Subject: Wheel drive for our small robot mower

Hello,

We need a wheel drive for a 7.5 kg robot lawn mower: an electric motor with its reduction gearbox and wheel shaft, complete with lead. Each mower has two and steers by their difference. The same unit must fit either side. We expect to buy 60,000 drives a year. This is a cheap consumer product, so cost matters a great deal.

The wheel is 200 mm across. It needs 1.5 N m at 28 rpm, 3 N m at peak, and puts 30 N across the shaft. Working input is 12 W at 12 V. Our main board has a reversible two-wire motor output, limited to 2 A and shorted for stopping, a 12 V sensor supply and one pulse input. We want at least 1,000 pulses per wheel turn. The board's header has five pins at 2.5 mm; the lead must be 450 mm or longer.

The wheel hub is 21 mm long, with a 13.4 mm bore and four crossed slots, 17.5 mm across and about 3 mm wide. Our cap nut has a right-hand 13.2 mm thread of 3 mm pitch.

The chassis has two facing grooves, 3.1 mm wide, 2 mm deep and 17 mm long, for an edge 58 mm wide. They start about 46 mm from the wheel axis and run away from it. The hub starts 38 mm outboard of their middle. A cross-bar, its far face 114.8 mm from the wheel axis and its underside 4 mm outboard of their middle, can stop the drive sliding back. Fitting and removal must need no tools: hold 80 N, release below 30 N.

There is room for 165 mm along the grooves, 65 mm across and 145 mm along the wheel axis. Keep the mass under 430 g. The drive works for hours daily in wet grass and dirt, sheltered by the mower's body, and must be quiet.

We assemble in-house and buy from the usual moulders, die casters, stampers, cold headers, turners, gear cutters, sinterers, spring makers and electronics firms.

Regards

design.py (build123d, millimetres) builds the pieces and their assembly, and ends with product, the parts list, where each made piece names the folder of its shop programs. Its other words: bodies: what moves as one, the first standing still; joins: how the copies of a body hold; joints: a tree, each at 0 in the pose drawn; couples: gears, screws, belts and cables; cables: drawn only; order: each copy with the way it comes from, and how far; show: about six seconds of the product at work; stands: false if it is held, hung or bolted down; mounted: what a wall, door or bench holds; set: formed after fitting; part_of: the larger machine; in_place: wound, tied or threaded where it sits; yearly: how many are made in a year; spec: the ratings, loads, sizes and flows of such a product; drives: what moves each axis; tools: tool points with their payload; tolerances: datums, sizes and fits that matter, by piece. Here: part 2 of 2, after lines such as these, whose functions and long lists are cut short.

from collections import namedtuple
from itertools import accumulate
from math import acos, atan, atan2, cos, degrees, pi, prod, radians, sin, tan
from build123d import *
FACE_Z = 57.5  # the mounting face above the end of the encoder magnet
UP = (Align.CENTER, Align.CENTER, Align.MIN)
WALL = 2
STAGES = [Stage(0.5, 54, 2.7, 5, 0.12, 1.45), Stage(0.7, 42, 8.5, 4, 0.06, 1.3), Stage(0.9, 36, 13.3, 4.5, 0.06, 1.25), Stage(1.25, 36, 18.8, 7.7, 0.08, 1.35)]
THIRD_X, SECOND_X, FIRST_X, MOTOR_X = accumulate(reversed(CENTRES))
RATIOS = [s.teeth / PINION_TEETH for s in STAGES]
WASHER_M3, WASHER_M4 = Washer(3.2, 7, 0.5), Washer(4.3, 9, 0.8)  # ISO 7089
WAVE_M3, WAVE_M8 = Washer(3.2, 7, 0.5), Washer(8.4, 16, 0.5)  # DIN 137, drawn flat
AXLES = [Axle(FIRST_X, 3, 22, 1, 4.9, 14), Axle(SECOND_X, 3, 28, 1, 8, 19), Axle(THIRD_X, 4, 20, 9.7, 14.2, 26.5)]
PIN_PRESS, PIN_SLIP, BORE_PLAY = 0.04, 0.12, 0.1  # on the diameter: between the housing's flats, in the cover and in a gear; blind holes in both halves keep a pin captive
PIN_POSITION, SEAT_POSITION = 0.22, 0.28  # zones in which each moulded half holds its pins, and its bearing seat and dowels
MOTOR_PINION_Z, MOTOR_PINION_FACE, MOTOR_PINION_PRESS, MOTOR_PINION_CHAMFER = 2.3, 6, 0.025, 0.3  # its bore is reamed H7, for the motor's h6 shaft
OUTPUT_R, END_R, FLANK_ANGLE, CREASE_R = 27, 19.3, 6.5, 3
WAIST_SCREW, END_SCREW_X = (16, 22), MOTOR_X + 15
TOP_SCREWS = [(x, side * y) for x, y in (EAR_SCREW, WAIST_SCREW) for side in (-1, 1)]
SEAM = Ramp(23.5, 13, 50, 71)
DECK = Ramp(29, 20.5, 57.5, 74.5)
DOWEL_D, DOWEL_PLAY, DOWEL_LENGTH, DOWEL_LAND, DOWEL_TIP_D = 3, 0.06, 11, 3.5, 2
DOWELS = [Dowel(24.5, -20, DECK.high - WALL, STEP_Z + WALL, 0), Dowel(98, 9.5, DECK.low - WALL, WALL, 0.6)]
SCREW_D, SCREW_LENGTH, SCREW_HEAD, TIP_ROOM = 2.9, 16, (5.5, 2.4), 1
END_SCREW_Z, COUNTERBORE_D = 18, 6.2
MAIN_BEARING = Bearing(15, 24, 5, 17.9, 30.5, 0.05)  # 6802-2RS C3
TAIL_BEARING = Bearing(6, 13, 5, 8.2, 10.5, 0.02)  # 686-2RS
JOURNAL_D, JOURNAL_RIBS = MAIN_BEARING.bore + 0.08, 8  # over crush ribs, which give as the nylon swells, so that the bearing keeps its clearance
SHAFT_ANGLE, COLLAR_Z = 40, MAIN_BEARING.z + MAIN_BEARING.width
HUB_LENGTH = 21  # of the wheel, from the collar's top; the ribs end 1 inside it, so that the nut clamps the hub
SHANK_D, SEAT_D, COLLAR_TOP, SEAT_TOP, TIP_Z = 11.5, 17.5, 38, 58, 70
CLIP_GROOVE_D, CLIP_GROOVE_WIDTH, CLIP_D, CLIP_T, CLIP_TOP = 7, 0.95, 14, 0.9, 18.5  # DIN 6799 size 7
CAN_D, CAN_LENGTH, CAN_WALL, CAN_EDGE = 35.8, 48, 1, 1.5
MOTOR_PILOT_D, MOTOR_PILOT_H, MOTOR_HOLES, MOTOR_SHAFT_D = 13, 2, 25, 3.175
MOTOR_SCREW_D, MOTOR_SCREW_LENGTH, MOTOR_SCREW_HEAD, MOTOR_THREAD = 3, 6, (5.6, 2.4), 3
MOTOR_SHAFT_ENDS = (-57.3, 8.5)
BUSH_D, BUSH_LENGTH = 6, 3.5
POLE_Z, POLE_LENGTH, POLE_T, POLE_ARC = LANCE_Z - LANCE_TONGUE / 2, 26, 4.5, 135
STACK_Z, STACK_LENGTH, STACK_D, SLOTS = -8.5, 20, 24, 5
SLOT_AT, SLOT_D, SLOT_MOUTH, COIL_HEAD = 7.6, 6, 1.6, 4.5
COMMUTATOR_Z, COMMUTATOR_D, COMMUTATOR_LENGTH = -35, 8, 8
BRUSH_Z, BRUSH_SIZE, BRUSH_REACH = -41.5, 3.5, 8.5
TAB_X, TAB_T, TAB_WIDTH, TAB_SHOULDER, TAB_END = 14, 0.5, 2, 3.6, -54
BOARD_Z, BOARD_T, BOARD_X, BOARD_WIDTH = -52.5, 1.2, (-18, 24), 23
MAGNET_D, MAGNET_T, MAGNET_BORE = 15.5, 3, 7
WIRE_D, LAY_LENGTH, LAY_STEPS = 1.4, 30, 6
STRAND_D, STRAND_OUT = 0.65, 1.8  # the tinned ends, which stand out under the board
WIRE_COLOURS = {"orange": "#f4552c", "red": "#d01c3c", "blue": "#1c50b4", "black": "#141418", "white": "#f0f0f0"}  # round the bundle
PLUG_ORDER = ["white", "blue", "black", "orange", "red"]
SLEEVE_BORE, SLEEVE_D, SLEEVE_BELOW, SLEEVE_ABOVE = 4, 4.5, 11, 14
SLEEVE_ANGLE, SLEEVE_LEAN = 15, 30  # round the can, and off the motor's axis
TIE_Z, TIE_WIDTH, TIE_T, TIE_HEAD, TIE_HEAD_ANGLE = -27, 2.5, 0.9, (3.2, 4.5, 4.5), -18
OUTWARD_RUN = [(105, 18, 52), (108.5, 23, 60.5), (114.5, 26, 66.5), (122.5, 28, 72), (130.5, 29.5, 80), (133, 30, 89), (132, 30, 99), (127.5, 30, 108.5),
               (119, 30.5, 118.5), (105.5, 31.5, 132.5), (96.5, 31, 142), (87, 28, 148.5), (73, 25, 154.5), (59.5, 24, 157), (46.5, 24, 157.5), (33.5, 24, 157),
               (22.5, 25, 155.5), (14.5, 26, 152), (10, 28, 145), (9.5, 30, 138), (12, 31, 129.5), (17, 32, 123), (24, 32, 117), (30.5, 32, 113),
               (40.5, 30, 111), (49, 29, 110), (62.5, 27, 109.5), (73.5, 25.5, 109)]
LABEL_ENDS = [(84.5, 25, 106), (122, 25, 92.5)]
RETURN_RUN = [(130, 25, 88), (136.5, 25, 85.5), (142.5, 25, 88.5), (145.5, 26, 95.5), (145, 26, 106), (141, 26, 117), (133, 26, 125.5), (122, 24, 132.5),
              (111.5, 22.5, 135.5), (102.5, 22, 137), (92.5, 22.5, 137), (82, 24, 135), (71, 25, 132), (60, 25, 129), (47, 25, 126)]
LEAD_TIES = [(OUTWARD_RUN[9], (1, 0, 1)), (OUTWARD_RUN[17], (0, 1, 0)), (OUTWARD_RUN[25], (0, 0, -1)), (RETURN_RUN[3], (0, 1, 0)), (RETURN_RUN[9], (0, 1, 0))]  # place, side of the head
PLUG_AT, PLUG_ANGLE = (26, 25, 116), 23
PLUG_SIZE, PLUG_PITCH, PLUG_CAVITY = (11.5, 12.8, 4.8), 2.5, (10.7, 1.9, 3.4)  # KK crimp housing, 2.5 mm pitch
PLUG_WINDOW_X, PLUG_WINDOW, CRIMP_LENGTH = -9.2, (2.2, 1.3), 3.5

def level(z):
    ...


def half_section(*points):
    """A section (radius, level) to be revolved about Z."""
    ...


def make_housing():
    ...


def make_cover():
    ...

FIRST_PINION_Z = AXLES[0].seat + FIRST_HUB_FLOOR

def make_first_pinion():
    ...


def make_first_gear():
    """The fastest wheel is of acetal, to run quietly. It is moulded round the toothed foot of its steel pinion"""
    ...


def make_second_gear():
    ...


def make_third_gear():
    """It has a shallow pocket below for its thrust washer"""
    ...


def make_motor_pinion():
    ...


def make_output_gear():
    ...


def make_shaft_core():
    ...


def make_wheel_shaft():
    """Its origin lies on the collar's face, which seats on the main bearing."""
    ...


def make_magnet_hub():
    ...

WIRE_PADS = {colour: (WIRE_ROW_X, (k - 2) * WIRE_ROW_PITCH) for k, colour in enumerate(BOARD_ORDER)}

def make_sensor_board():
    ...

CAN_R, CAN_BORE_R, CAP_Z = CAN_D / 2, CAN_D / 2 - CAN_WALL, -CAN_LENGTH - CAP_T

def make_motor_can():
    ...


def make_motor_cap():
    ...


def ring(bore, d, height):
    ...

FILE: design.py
def make_motor_bush():
    return ring(MOTOR_SHAFT_D + 0.04, BUSH_D, BUSH_LENGTH)


def make_motor_magnet():
    with BuildPart() as magnet:
        revolve(half_section((CAN_BORE_R - POLE_T, POLE_Z), (CAN_BORE_R, POLE_Z), (CAN_BORE_R, POLE_Z - POLE_LENGTH), (CAN_BORE_R - POLE_T, POLE_Z - POLE_LENGTH)), Axis.Z, POLE_ARC)
    return magnet.part


def make_motor_brush_arm():
    """The leaf that carries a brush, in one with its solder tab."""
    with BuildPart() as arm:
        for width, z0, z1 in ((TAB_WIDTH, TAB_END, BOARD_Z + BOARD_T), (TAB_SHOULDER, BOARD_Z + BOARD_T, BRUSH_Z + BRUSH_SIZE)):
            with Locations((TAB_X, 0, z0)):
                Box(TAB_T, width, z1 - z0, align=UP)
        with BuildSketch(level(BRUSH_Z)):
            with BuildLine():
                Polyline((TAB_X - TAB_T / 2, TAB_SHOULDER / 2), (TAB_X + TAB_T / 2, TAB_SHOULDER / 2), (BRUSH_SIZE, BRUSH_REACH + 0.3), (-BRUSH_SIZE / 2, BRUSH_REACH + 0.3),
                         (-BRUSH_SIZE / 2, BRUSH_REACH), (BRUSH_SIZE - 0.1, BRUSH_REACH), close=True)
            make_face()
        extrude(amount=BRUSH_SIZE)
    return arm.part


def make_motor_brush():
    with BuildPart() as brush:
        with Locations((0, 0, BRUSH_Z)):
            Box(BRUSH_SIZE, BRUSH_REACH, BRUSH_SIZE, align=(Align.CENTER, Align.MIN, Align.MIN))
            Cylinder(COMMUTATOR_D / 2, BRUSH_SIZE, align=UP, mode=Mode.SUBTRACT)
    return brush.part


def make_motor_armature():
    """Shaft and slotted lamination stack."""
    with BuildPart() as armature:
        with BuildSketch(level(STACK_Z)):
            Circle(STACK_D / 2)
            with PolarLocations(SLOT_AT, SLOTS):
                Circle(SLOT_D / 2, mode=Mode.SUBTRACT)
                Rectangle(STACK_D / 2, SLOT_MOUTH, align=(Align.MIN, Align.CENTER), mode=Mode.SUBTRACT)
        extrude(amount=-STACK_LENGTH)
        with Locations((0, 0, MOTOR_SHAFT_ENDS[0])):
            Cylinder(MOTOR_SHAFT_D / 2, MOTOR_SHAFT_ENDS[1] - MOTOR_SHAFT_ENDS[0], align=UP)
        chamfer([armature.edges().sort_by(Axis.Z)[k] for k in (0, -1)], 0.3)
        # Spacers that set the end play between the bushes
        for z0, z1 in ((STACK_Z, MOTOR_PILOT_H - BUSH_LENGTH - 0.1), (-CAN_LENGTH + 0.1, COMMUTATOR_Z - COMMUTATOR_LENGTH)):
            with Locations((0, 0, z0)):
                Cylinder(BUSH_D / 2 - 0.5, z1 - z0, align=UP)
    return armature.part


def make_motor_winding():
    with BuildPart() as winding:
        with BuildSketch(Plane.XZ):
            with Locations(*[(SLOT_AT - 0.3, z) for z in (STACK_Z + COIL_HEAD / 2, STACK_Z - STACK_LENGTH - COIL_HEAD / 2)]):
                RectangleRounded(SLOT_D + 1.4, COIL_HEAD, 1.5)
        revolve(axis=Axis.Z)
        with BuildSketch(level(STACK_Z + 1.5)):
            with PolarLocations(SLOT_AT, SLOTS):
                Circle(SLOT_D / 2 - 0.1)
        extrude(amount=-STACK_LENGTH - 3)
    return winding.part


def make_motor_commutator():
    with BuildPart() as commutator:
        with BuildSketch(level(COMMUTATOR_Z)):
            Circle(COMMUTATOR_D / 2)
            Circle(MOTOR_SHAFT_D / 2, mode=Mode.SUBTRACT)
            with PolarLocations(COMMUTATOR_D / 2, SLOTS):
                Rectangle(1.6, 0.4, mode=Mode.SUBTRACT)
        extrude(amount=-COMMUTATOR_LENGTH)
        # A tang on each bar takes the ends of two coils
        with Locations((0, 0, COMMUTATOR_Z - 0.5)), PolarLocations(COMMUTATOR_D / 2 + 0.7, SLOTS, 180 / SLOTS):
            Box(2, 1, STACK_Z - STACK_LENGTH - COIL_HEAD - COMMUTATOR_Z + 0.5, align=UP)
    return commutator.part


# Standard parts
def make_encoder_magnet():
    with BuildPart() as magnet:
        add(ring(MAGNET_BORE, MAGNET_D, MAGNET_T))
        chamfer(magnet.edges().filter_by(GeomType.CIRCLE).group_by(SortBy.RADIUS)[-1], 0.3)
    return magnet.part


def inner_ring(bearing):
    return ring(bearing.bore, bearing.split, bearing.width)


def outer_ring(bearing):
    with BuildPart() as part:
        add(ring(bearing.split + 0.1, bearing.d, bearing.width))
        chamfer(part.edges().filter_by(GeomType.CIRCLE).group_by(SortBy.RADIUS)[-1], 0.3)
    return part.part


def gear_pin(axle):
    with BuildPart() as pin:
        Cylinder(axle.d / 2, axle.length, align=UP)
        chamfer(pin.edges().filter_by(GeomType.CIRCLE), axle.d / 10)
    return pin.part


def pan_screw(d, length, head, point):
    with BuildPart() as screw:
        Cylinder(head[0] / 2, head[1], align=UP)
        fillet(screw.edges().sort_by(Axis.Z)[-1], head[1] / 2)
        revolve(half_section((0, 0), (d / 2, 0), (d / 2, point - length), (d / 2 - point / 2, -length), (0, -length)), Axis.Z)
        with BuildSketch(level(head[1])):
            Rectangle(d, d / 4)
            Rectangle(d / 4, d)
        extrude(amount=-0.6 * head[1], mode=Mode.SUBTRACT)
    return screw.part


def make_retaining_clip():
    with BuildPart() as clip:
        with BuildSketch():
            Circle(CLIP_D / 2)
            Circle(CLIP_GROOVE_D / 2, mode=Mode.SUBTRACT)
            Rectangle(CLIP_D, 0.88 * CLIP_GROOVE_D, align=(Align.MIN, Align.CENTER), mode=Mode.SUBTRACT)
        extrude(amount=CLIP_T)
    return clip.part


def make_can_tie():
    """The tie that holds the sleeved wires against the can; the wires lie toward +X."""
    with BuildPart() as tie:
        for grow, mode in ((TIE_T, Mode.ADD), (0, Mode.SUBTRACT)):
            with BuildSketch():
                with BuildLine():
                    r, small, side = CAN_R + grow, SLEEVE_D / 2 + grow, 1.1
                    centre = Vector(CAN_R + SLEEVE_D / 2, side)
                    way = centre.normalized().rotate(Axis.Z, degrees(acos((r - small) / centre.length)))
                    a, b = way * r, centre + way * small
                    ThreePointArc((a.X, a.Y), (-r, 0), (a.X, -a.Y))
                    for hand in (-1, 1):
                        Line((a.X, hand * a.Y), (b.X, hand * b.Y))
                        RadiusArc((b.X, hand * b.Y), (centre.X + small, hand * side), hand * small)
                    Line((centre.X + small, -side), (centre.X + small, side))
                make_face()
            extrude(amount=TIE_WIDTH / 2, both=True, mode=mode)
        with Locations(Rot(Z=TIE_HEAD_ANGLE - SLEEVE_ANGLE) * Pos(CAN_R + 0.2 + TIE_HEAD[0] / 2, 0, 0)):
            head = Box(*TIE_HEAD, mode=Mode.PRIVATE)
        add(head.fillet(0.5, head.edges()))
    return tie.part


def make_lead_tie():
    with BuildPart() as tie:
        with Locations((SLEEVE_BORE / 2 + 0.2 + TIE_HEAD[0] / 2, 0, 0)):
            Box(*TIE_HEAD)
        fillet(tie.edges(), 0.5)
        Cylinder(SLEEVE_BORE / 2 + TIE_T, TIE_WIDTH)
        Cylinder(SLEEVE_BORE / 2, TIE_WIDTH, mode=Mode.SUBTRACT)
    return tie.part


def make_plug_housing():
    """The wires enter at the origin from +X; the latch windows face +Z."""
    length, width, height = PLUG_SIZE
    behind = (Align.MAX, Align.CENTER, Align.CENTER)
    with BuildPart() as plug:
        Box(length, width, height, align=behind)
        chamfer(plug.edges().group_by(Axis.X)[0], 0.3)
        # Locking ramp and the two ribs that key it
        with BuildSketch(Plane.XZ):
            Polygon((1 - length, -height / 2), (3 - length, -height / 2 - 1), (4.5 - length, -height / 2), align=None)
        extrude(amount=width / 2 - 2, both=True)
        with Locations(*[(-length / 2 + 1, side * (width / 2 - 0.5), -height / 2 - 0.4) for side in (-1, 1)]):
            Box(length / 2, 1, 0.8, align=behind)
        with GridLocations(0, PLUG_PITCH, 1, len(PLUG_ORDER)):
            Box(*PLUG_CAVITY, align=behind, mode=Mode.SUBTRACT)
            Box(length, 1.1, 1.1, align=behind, mode=Mode.SUBTRACT)
            with Locations((PLUG_WINDOW_X, 0, 0)):
                Box(*PLUG_WINDOW, height, align=UP, mode=Mode.SUBTRACT)
    return plug.part


def make_plug_contact():
    depth, width, height = PLUG_CAVITY
    with BuildPart() as contact:
        with BuildSketch(Plane.XZ):
            with BuildLine():
                Polyline((-1, height / 2), (0.1 - depth, height / 2), (0.1 - depth, 0.9), (3 - depth, 0.2), (5 - depth, 0.6), (5 - depth, 0.85), (3 - depth, 0.45),
                         (0.35 - depth, 1.1), (0.35 - depth, height / 2 - 0.25), (-1 - CRIMP_LENGTH, height / 2 - 0.25), (-1 - CRIMP_LENGTH, -width / 2), (-1, -width / 2), close=True)
            make_face()
        extrude(amount=width / 2, both=True)
        with Locations((PLUG_WINDOW_X, 0, height / 2)):
            Box(PLUG_WINDOW[0] - 0.6, PLUG_WINDOW[1] - 0.4, 0.4, align=UP)
        with BuildSketch(Plane.YZ):
            Circle(WIRE_D / 2)
        extrude(amount=-CRIMP_LENGTH, mode=Mode.SUBTRACT)
    return contact.part


def at(x, z, y=0, turn=0):
    """A place in the product, from a level above the motor's mounting face."""
    return Pos(x, y, FACE_Z + z) * Rot(Z=turn)


# The lead's centre line: through the sleeve on the can, out in a loop, through the label, and back to the plug
SLEEVE_WAY = Vector(0, sin(radians(SLEEVE_LEAN)), cos(radians(SLEEVE_LEAN))).rotate(Axis.Z, SLEEVE_ANGLE)
SLEEVE_AT = (at(MOTOR_X, TIE_Z, turn=SLEEVE_ANGLE) * Pos(CAN_R + SLEEVE_D / 2, 0)).position
SLEEVE_ENDS = [SLEEVE_AT - SLEEVE_WAY * SLEEVE_BELOW, SLEEVE_AT + SLEEVE_WAY * SLEEVE_ABOVE]
LABEL_RUN = Vector(LABEL_ENDS[1]) - Vector(LABEL_ENDS[0])
PLUG_PLANE = Plane(PLUG_AT, x_dir=(cos(radians(PLUG_ANGLE)), 0, sin(radians(PLUG_ANGLE))), z_dir=(0, -1, 0))
PLUG_WAYS = {colour: (k - 2) * PLUG_PITCH for k, colour in enumerate(PLUG_ORDER)}
LEAD_RUNS = [
    Edge.make_line(*SLEEVE_ENDS),
    Edge.make_spline([SLEEVE_ENDS[1], *OUTWARD_RUN, LABEL_ENDS[0]], [SLEEVE_WAY, LABEL_RUN.normalized()], scale=False),
    Edge.make_line(*LABEL_ENDS),
    Edge.make_spline([LABEL_ENDS[1], *RETURN_RUN], [LABEL_RUN.normalized(), -PLUG_PLANE.x_dir], scale=False),
]


def stations(run):
    """Places and directions along one run, about six to a turn of the twist."""
    count = round(run.length / LAY_LENGTH * LAY_STEPS)
    return [(run @ (k / count), run % (k / count)) for k in range(run is not LEAD_RUNS[0], count + 1)]


LEAD_STATIONS = [station for run in LEAD_RUNS for station in stations(run)]


def wire_points(colour):
    """One wire: up from its pad, twisted right-handed along the lead, and into its crimp."""
    lay_r = WIRE_D / 2 / sin(pi / len(WIRE_COLOURS))
    pad = at(MOTOR_X + WIRE_PADS[colour][0], BOARD_Z + BOARD_T, WIRE_PADS[colour][1]).position
    points = [(pad, Vector(0, 0, 1))]
    for k, (centre, way) in enumerate(LEAD_STATIONS):
        across = way.cross(Vector(0, 1, 0)).normalized()
        out = across.rotate(Axis((0, 0, 0), way), 360 * (k / LAY_STEPS + list(WIRE_COLOURS).index(colour) / len(WIRE_COLOURS)))
        points.append((centre + out * lay_r, (way + way.cross(out) * (2 * pi * lay_r / LAY_LENGTH)).normalized()))
    points += [(PLUG_PLANE.from_local_coords((x, PLUG_WAYS[colour], 0)), -PLUG_PLANE.x_dir) for x in (1, -CRIMP_LENGTH)]
    return [["case", [round(v, 2) for v in p], [round(v, 3) for v in way]] for p, way in points]


def on_lead(point, head):
    """The place of a tie at one of the lead's points, with its head toward one side."""
    run = min(LEAD_RUNS, key=lambda edge: edge.distance_to(point))
    way = run.tangent_at(Vector(point))
    return Plane(point, x_dir=way.cross(Vector(head)).cross(way), z_dir=way).location


if __name__ == "__main__":
    case_screw = pan_screw(SCREW_D, SCREW_LENGTH, SCREW_HEAD, 2.3)
    motor_screw = pan_screw(MOTOR_SCREW_D, MOTOR_SCREW_LENGTH, MOTOR_SCREW_HEAD, 0.4)
    small_washer, small_wave_washer = ring(*WASHER_M3), ring(*WAVE_M3)
    motor_holes = [side * MOTOR_HOLES / 2 for side in (-1, 1)]
    bush, pole, brush_arm, brush = make_motor_bush(), make_motor_magnet(), make_motor_brush_arm(), make_motor_brush()
    lead_tie, contact = make_lead_tie(), make_plug_contact()
    motor, shaft = at(MOTOR_X, 0), at(0, 0, turn=SHAFT_ANGLE)
    assembly = Compound(children=[
        at(0, 0) * make_housing(),  # Housing-1
        at(0, 0) * make_cover(),  # Cover-1
        *[at(x, DECK.high, y) * case_screw for x, y in TOP_SCREWS],  # Case screw
        at(END_SCREW_X, END_SCREW_Z) * case_screw,  # Case screw-5
        at(0, COLLAR_Z, turn=SHAFT_ANGLE) * make_wheel_shaft(),  # Wheel shaft-1
        shaft * make_shaft_core(),  # Shaft core-1
        shaft * make_output_gear(),  # Output gear-1
        at(0, CLIP_TOP) * ring(*WAVE_M8),  # Shaft wave washer-1
        at(0, CLIP_TOP - CLIP_T) * make_retaining_clip(),  # Retaining clip-1
        at(0, MAIN_BEARING.z) * inner_ring(MAIN_BEARING),  # Main bearing inner ring-1
        at(0, MAIN_BEARING.z) * outer_ring(MAIN_BEARING),  # Main bearing outer ring-1
        at(0, TAIL_BEARING.z) * inner_ring(TAIL_BEARING),  # Tail bearing inner ring-1
        at(0, TAIL_BEARING.z) * outer_ring(TAIL_BEARING),  # Tail bearing outer ring-1
        at(FIRST_X, AXLES[0].foot) * gear_pin(AXLES[0]),  # First pin-1
        at(SECOND_X, AXLES[1].foot) * gear_pin(AXLES[1]),  # Second pin-1
        at(THIRD_X, AXLES[2].foot) * gear_pin(AXLES[2]),  # Third pin-1
        at(SECOND_X, AXLES[1].seat) * small_washer,  # Small thrust washer-1
        at(THIRD_X, AXLES[2].seat) * ring(*WASHER_M4),  # Large thrust washer-1
        at(FIRST_X, FIRST_PINION_Z) * make_first_gear(),  # First gear-1
        at(FIRST_X, FIRST_PINION_Z) * make_first_pinion(),  # First pinion-1
        at(SECOND_X, STAGES[1].z) * make_second_gear(),  # Second gear-1
        at(THIRD_X, STAGES[2].z) * make_third_gear(),  # Third gear-1
        at(MOTOR_X, MOTOR_PINION_Z) * make_motor_pinion(),  # Motor pinion-1
        *[at(MOTOR_X, WALL, y) * small_washer for y in motor_holes],  # Motor washer
        *[at(MOTOR_X, WALL + WASHER_M3.t, y) * small_wave_washer for y in motor_holes],  # Motor wave washer
        *[at(MOTOR_X, WALL + WASHER_M3.t + WAVE_M3.t, y) * motor_screw for y in motor_holes],  # Motor screw with thread lock
        motor * make_motor_can(),  # Motor can-1
        motor * make_motor_cap(),  # Motor cap-1
        *[at(MOTOR_X, z - BUSH_LENGTH) * bush for z in (MOTOR_PILOT_H, -CAN_LENGTH)],  # Motor bush
        *[at(MOTOR_X, 0, turn=side - POLE_ARC / 2) * pole for side in (0, 180)],  # Motor magnet
        *[at(MOTOR_X, 0, turn=side) * brush_arm for side in (0, 180)],  # Motor brush arm
        *[at(MOTOR_X, 0, turn=side) * brush for side in (0, 180)],  # Motor brush
        motor * make_motor_armature(),  # Motor armature-1
        motor * make_motor_winding(),  # Motor winding-1
        motor * make_motor_commutator(),  # Motor commutator-1
        at(MOTOR_X, BOARD_Z) * make_sensor_board(),  # Sensor board-1
        at(MOTOR_X, -FACE_Z) * make_magnet_hub(),  # Magnet hub-1
        at(MOTOR_X, -FACE_Z) * make_encoder_magnet(),  # Encoder magnet-1
        at(MOTOR_X, TIE_Z, turn=SLEEVE_ANGLE) * make_can_tie(),  # Can tie-1
        Plane(SLEEVE_ENDS[0], z_dir=SLEEVE_WAY).location * ring(SLEEVE_BORE, SLEEVE_D, SLEEVE_BELOW + SLEEVE_ABOVE),  # Wire sleeve-1
        Plane(LABEL_ENDS[0], z_dir=LABEL_RUN).location * ring(SLEEVE_BORE, SLEEVE_D, LABEL_RUN.length),  # Label sleeve-1
        *[on_lead(point, head) * lead_tie for point, head in LEAD_TIES],  # Lead tie
        PLUG_PLANE.location * make_plug_housing(),  # Plug housing-1
        *[PLUG_PLANE.location * Pos(0, y) * contact for y in PLUG_WAYS.values()],  # Plug contact
    ])


def copies(name, count):
    return [f"{name}-{k + 1}" for k in range(count)]


def hinge(name, x, z):
    return {"name": name, "type": "hinge", "on": "case", "moves": name, "at": [x, 0, FACE_Z + z], "axis": [0, 0, 1]}


def put(names, way=1, travel=30):
    return {"put": names, "from": [0, 0, way], "travel": travel}


def fit(x, y, z, d, band):
    return {"at": [x, y, z], "d": d, "size": [-band, band], "position": SEAT_POSITION}


MOTOR = "brushed DC motor 545, 12 V 12 W, 5000 rpm, 16 mNm, shaft at both ends, locating hole and pip"
PLUG = "crimp plug KK 2.5 mm 5-way 3 A, with contacts"
CASE_BLACK = "#1b191c plastic"
STATOR = ["Motor can-1", "Motor cap-1", *copies("Motor bush", 2), *copies("Motor magnet", 2), *copies("Motor brush arm", 2), *copies("Motor brush", 2)]
ROTOR = ["Motor armature-1", "Motor winding-1", "Motor commutator-1"]
MOTOR_RPM, RATED_NM, PEAK_NM = 4000, 1.5, 3  # at 1 A; and a little under the 3.5 N m of the mower's 2 A limit

product = {
    "name": "Robot mower wheel drive unit",
    "yearly": 60000,
    "part_of": "robot lawn mower",
    "stands": False,
    "mounted": ["Housing-1"],
    "pieces": {
        # The case is of PBT, which doesn't swell outdoors, so that the bearings stay tight and the centres true
        "Housing": {"folder": "housing", "material": "PBT-GF30", "finish": CASE_BLACK},
        "Cover": {"folder": "cover", "material": "PBT-GF30", "finish": CASE_BLACK, "set": True},
        "Wheel shaft": {"folder": "wheel_shaft", "material": "PA6-GF30", "finish": CASE_BLACK},
        "Shaft core": {"folder": "shaft_core", "material": "bolt steel 23MnB4", "finish": "zinc steel"},
        "Output gear": {"folder": "output_gear", "material": "PA6-GF30", "finish": "#e6dcbe plastic"},
        # The sintered gears are of a copper steel such as FC-0208
        "Third gear": {"folder": "third_gear", "material": "sintered steel", "finish": "steel"},
        "Second gear": {"folder": "second_gear", "material": "sintered steel", "finish": "steel"},
        "First pinion": {"folder": "first_pinion", "material": "sintered steel", "finish": "steel"},
        "First gear": {"folder": "first_gear", "material": "acetal (POM)", "finish": "white plastic"},
        "Motor pinion": {"folder": "motor_pinion", "material": "free-cutting steel 11SMnPb30", "finish": "steel"},
        "Magnet hub": {"folder": "magnet_hub", "material": "acetal (POM)", "finish": "black plastic"},
        "Sensor board": {"folder": "sensor_board", "material": "FR4", "finish": "#1e8a46 plastic"},
        "Case screw": {"bought": f"TAPPING {SCREW_D}x{SCREW_LENGTH}", "finish": "zinc steel"},
        # The motor screws carry their washers captive, and are tightened to 0.25 N m: 14 MPa on the floor. The wave washers follow what creep is left
        "Motor washer": {"bought": "ISO7089 M3"},
        "Motor wave washer": {"bought": "DIN137 M3"},
        "Motor screw with thread lock": {"bought": f"ISO7045 M{MOTOR_SCREW_D}x{MOTOR_SCREW_LENGTH}", "finish": "zinc steel"},
        "Shaft wave washer": {"bought": "DIN137 M8"},
        "Retaining clip": {"bought": f"DIN6799 {CLIP_GROOVE_D}"},
        "Main bearing inner ring": {"bought": "BEARING 6802 2RS C3", "material": "steel", "finish": "steel", "grams": 2.4},
        "Main bearing outer ring": {"bought": "BEARING 6802 2RS C3", "material": "steel", "finish": "steel", "grams": 5},
        "Tail bearing inner ring": {"bought": "BEARING 686 2RS", "material": "steel", "finish": "steel", "grams": 0.8},
        "Tail bearing outer ring": {"bought": "BEARING 686 2RS", "material": "steel", "finish": "steel", "grams": 1.9},
        **{f"{name} pin": {"bought": f"ISO8734 {axle.d}x{axle.length} hardened dowel pin", "material": "bearing steel 100Cr6", "finish": "steel", "grams": grams}
           for name, axle, grams in zip(("First", "Second", "Third"), AXLES, (1.2, 1.5, 2))},
        "Small thrust washer": {"bought": "ISO7089 M3"},
        "Large thrust washer": {"bought": "ISO7089 M4"},
        "Motor can": {"bought": MOTOR, "material": "steel", "finish": "zinc steel", "grams": 47,
                      "threads": [{"male": False, "d": MOTOR_SCREW_D, "pitch": 0.5, "from": [0, y, 0], "to": [0, y, -MOTOR_THREAD]} for y in (-MOTOR_HOLES / 2, MOTOR_HOLES / 2)]},
        "Motor cap": {"bought": MOTOR, "material": "PA6-GF30", "finish": "#c4c9a4 plastic", "grams": 4},
        "Motor bush": {"bought": MOTOR, "material": "sintered bronze", "finish": "bronze", "grams": 0.5},
        "Motor magnet": {"bought": MOTOR, "material": "ferrite", "finish": "#303032 paint", "grams": 20},
        "Motor brush arm": {"bought": MOTOR, "material": "phosphor bronze", "finish": "brass", "grams": 0.4},
        "Motor brush": {"bought": MOTOR, "material": "graphite", "finish": "#2a2a2a paint", "grams": 0.2},
        "Motor armature": {"bought": MOTOR, "material": "steel", "finish": "steel", "grams": 50},
        "Motor winding": {"bought": MOTOR, "material": "copper", "finish": "copper", "grams": 29},
        "Motor commutator": {"bought": MOTOR, "material": "copper", "finish": "copper", "grams": 2},
        "Encoder magnet": {"bought": "encoder ring magnet 15.5 x 7 x 3, 8 poles", "material": "bonded ferrite", "finish": "#2e2a2c plastic", "grams": 1.7},
        "Can tie": {"bought": "cable tie 2.5 x 160", "material": "PA6", "finish": "#e8e8da plastic", "grams": 0.4},
        "Lead tie": {"bought": "cable tie 2.5 x 100, cut off", "material": "PA6", "finish": "#e8e8da plastic", "grams": 0.1},
        "Wire sleeve": {"bought": "heat-shrink sleeve 4.8 x 25", "material": "polyolefin", "finish": "white plastic", "grams": 0.1},
        "Label sleeve": {"bought": "heat-shrink label sleeve 4.8 x 40", "material": "polyolefin", "finish": "#dcdce4 plastic", "grams": 0.2},
        "Plug housing": {"bought": PLUG, "material": "PA6", "finish": "#eeebdc plastic", "grams": 0.5},
        "Plug contact": {"bought": PLUG, "material": "phosphor bronze", "finish": "tin", "grams": 0.1},
    },
    "bodies": {
        "case": ["Housing-1"],
        "wheel shaft": ["Wheel shaft-1", "Shaft core-1", "Output gear-1", "Shaft wave washer-1", "Retaining clip-1", "Main bearing inner ring-1", "Tail bearing inner ring-1"],
        "third gear": ["Third gear-1"],
        "second gear": ["Second gear-1"],
        "first gear": ["First pinion-1", "First gear-1"],
        "motor rotor": [*ROTOR, "Motor pinion-1", "Magnet hub-1", "Encoder magnet-1"],
    },
    # The output gear sits on its splines, above the wave washer and the clip. The wires are soldered to the board and crimped in the contacts, which takes no join
    "joins": [
        ["Wheel shaft-1", "Shaft core-1", "overmould"],
        ["Main bearing inner ring-1", "Wheel shaft-1", "press"],
        ["Main bearing outer ring-1", "Cover-1", "press"],
        ["Cover-1", "Main bearing outer ring-1", "stake"],
        ["First gear-1", "First pinion-1", "overmould"],
        ["Tail bearing outer ring-1", "Housing-1", "press"],
        *[[f"{name} pin-1", "Housing-1", "press"] for name in ("First", "Second", "Third")],
        ["Motor pinion-1", "Motor armature-1", "press"],
        ["Magnet hub-1", "Motor armature-1", "press"],
        ["Encoder magnet-1", "Magnet hub-1", "press"],
        *[["Sensor board-1", arm, "solder"] for arm in copies("Motor brush arm", 2)],
        ["Can tie-1", "Motor can-1", "tie"],
        ["Can tie-1", "Wire sleeve-1", "tie"],
    ],
    "joints": [
        hinge("wheel shaft", 0, MAIN_BEARING.z),
        hinge("third gear", THIRD_X, STAGES[2].z + STAGES[2].face),
        hinge("second gear", SECOND_X, STAGES[1].z + STAGES[1].face),
        hinge("first gear", FIRST_X, STAGES[0].z + STAGES[0].face),
        hinge("motor rotor", MOTOR_X, 0),
    ],
    # The motor drives the wheel; the train is listed backward, from the axis that the controller moves
    "couples": [
        {"follows": "third gear", "drive": "wheel shaft", "ratio": -RATIOS[3], "between": ["Third gear-1", "Output gear-1"]},
        {"follows": "second gear", "drive": "third gear", "ratio": -RATIOS[2], "between": ["Second gear-1", "Third gear-1"]},
        {"follows": "first gear", "drive": "second gear", "ratio": -RATIOS[1], "between": ["First pinion-1", "Second gear-1"]},
        {"follows": "motor rotor", "drive": "first gear", "ratio": -RATIOS[0], "between": ["Motor pinion-1", "First gear-1"]},
    ],
    "drives": [{"joint": "wheel shaft", "by": ["Motor can-1", "Motor armature-1"], "rated": RATED_NM, "peak": PEAK_NM, "speed": round(6 * MOTOR_RPM / prod(RATIOS)), "brake": False}],
    "tools": [{"on": "Wheel shaft-1", "at": [0, 0, FACE_Z + COLLAR_TOP + HUB_LENGTH / 2], "payload_kg": 3}],
    # Rails, both from the mower's main board
    #   motor, 12 V from the battery through an H-bridge, 1 A at work and 2 A at its limit: white and blue, 0.25 mm2, to the board's motor tabs.
    #   sensor, 12 V, 10 mA: red, with black as its ground. Orange takes the Hall switch's pulses, 11 V high and 1,134 to a turn of the wheel, to the controller's counter.
    # There is no brake. The mower's controller shorts the motor to stop it, and its stop circuit switches the H-bridge off
    "cables": [{"d": WIRE_D, "finish": f"{shade} plastic", "through": wire_points(colour)} for colour, shade in WIRE_COLOURS.items()] + [
        {"d": STRAND_D, "finish": "tin", "through": [["case", list(at(MOTOR_X + x, z, y).position), [0, 0, 1]] for z in (BOARD_Z - STRAND_OUT, BOARD_Z + BOARD_T)]} for x, y in WIRE_PADS.values()],
    "order": [
        put(["Housing-1"]),
        put(["First pin-1", "Second pin-1", "Third pin-1"]),
        {"group": "encoder", "steps": [put(["Magnet hub-1"]), put(["Encoder magnet-1"], -1, 10)]},
        {"group": "motor", "steps": [put(STATOR + ROTOR), put(["Motor pinion-1"], 1, 15), put(["Sensor board-1"], -1, 15), put(["@encoder"], -1, 15)]},
        put(["@motor"], -1),
        *[put(copies(name, 2)) for name in ("Motor washer", "Motor wave washer", "Motor screw with thread lock")],  # they come as one
        put(["Tail bearing inner ring-1", "Tail bearing outer ring-1"]),
        put(["Small thrust washer-1", "Large thrust washer-1"]),
        {"group": "first gear", "steps": [put(["First pinion-1"]), put(["First gear-1"], -1, 15)]},  # comes out of the mould as one
        # Each gear spins free on its pin, and is turned into mesh as it is set down. Pins and teeth are greased; the grease is no piece
        put(["@first gear"]),
        put(["Second gear-1"]),
        put(["Third gear-1"]),
        {"group": "shaft", "steps": [put(["Shaft core-1"]), put(["Wheel shaft-1"], 1, 60)]},  # comes out of the mould as one
        # The main bearing is pressed into the cover by its outer ring and swaged in; the shaft is pressed into its supported inner ring, so that no press goes through the balls
        {"group": "output", "steps": [put(["Cover-1"]), put(["Main bearing inner ring-1", "Main bearing outer ring-1"], -1), put(["@shaft"], 1, 40), put(["Output gear-1"], -1),
                                      put(["Shaft wave washer-1"], -1), {"put": ["Retaining clip-1"], "from": [-1, 0, 0], "travel": 40}]},
        # The dowels enter first and lead the pins and the tail home; the wheel shaft is turned slowly, so that its gear's pointed teeth drop into mesh
        put(["@output"]),
        put(copies("Case screw", 5)),
        # The lead comes ready-made, and is soldered to the board before that goes on the motor; only the can's tie is fitted last
        {"put": ["Wire sleeve-1"], "from": list(-SLEEVE_WAY), "travel": 12},
        {"put": ["Label sleeve-1"], "from": list(LABEL_RUN.normalized()), "travel": 45},
        {"put": ["Can tie-1", *copies("Lead tie", len(LEAD_TIES))], "in_place": "tied"},
        {"put": ["Plug housing-1", *copies("Plug contact", len(PLUG_ORDER))], "from": list(-PLUG_PLANE.x_dir), "travel": 10},
    ],
    # The moulds are cut steel-safe at these fits, and corrected after the first shots
    "tolerances": {
        "Housing": {"datums": [[MOTOR_X - MOTOR_PILOT_D, 0, 0], [MOTOR_X, 0, WALL / 2]],
                    "features": [*[{"at": [axle.x, 0, (axle.foot + axle.seat) / 2], "d": axle.d + PIN_PRESS, "position": PIN_POSITION} for axle in AXLES],
                                 fit(0, 0, TAIL_BEARING.z + 2, TAIL_BEARING.d - TAIL_BEARING.press, 0.06),
                                 fit(DOWELS[0].x, DOWELS[0].y, DOWELS[0].root - 2, DOWEL_D + DOWEL_PLAY, 0.035)]},
        "Cover": {"datums": [[0, OUTPUT_R, SEAM.high], *[[dowel.x + DOWEL_D / 2, dowel.y, dowel.root - 2] for dowel in DOWELS]],
                  "features": [*[{"at": [axle.x, 0, axle.foot + axle.length - 1], "d": axle.d + PIN_SLIP, "position": PIN_POSITION} for axle in AXLES],
                               fit(0, 0, MAIN_BEARING.z + 2, MAIN_BEARING.d - MAIN_BEARING.press, 0.07),
                               *[fit(dowel.x, dowel.y, dowel.root - 2, DOWEL_D, 0.035) for dowel in DOWELS]]},
        "Wheel shaft": {"features": [{"at": [JOURNAL_D / 2, 0, -2], "size": [-0.055, 0.055]}]},
    },
    "show": [{"move": {"wheel shaft": 450}, "seconds": 2.8, "steady": True}, {"move": {"wheel shaft": 270}, "seconds": 1.6}, {"move": {"wheel shaft": 540}, "seconds": 1.8, "steady": True}],
    "spec": {
        "grams": 370,
        "volts": 12,
        "watts": 12,
        "loads": [{"on": "Wheel shaft-1", "newtons": 30, "way": [0, 1, 0], "at": [0, 0, FACE_Z + COLLAR_TOP + HUB_LENGTH / 2]}, {"joint": "wheel shaft", "newton_metres": RATED_NM}],
    },
}
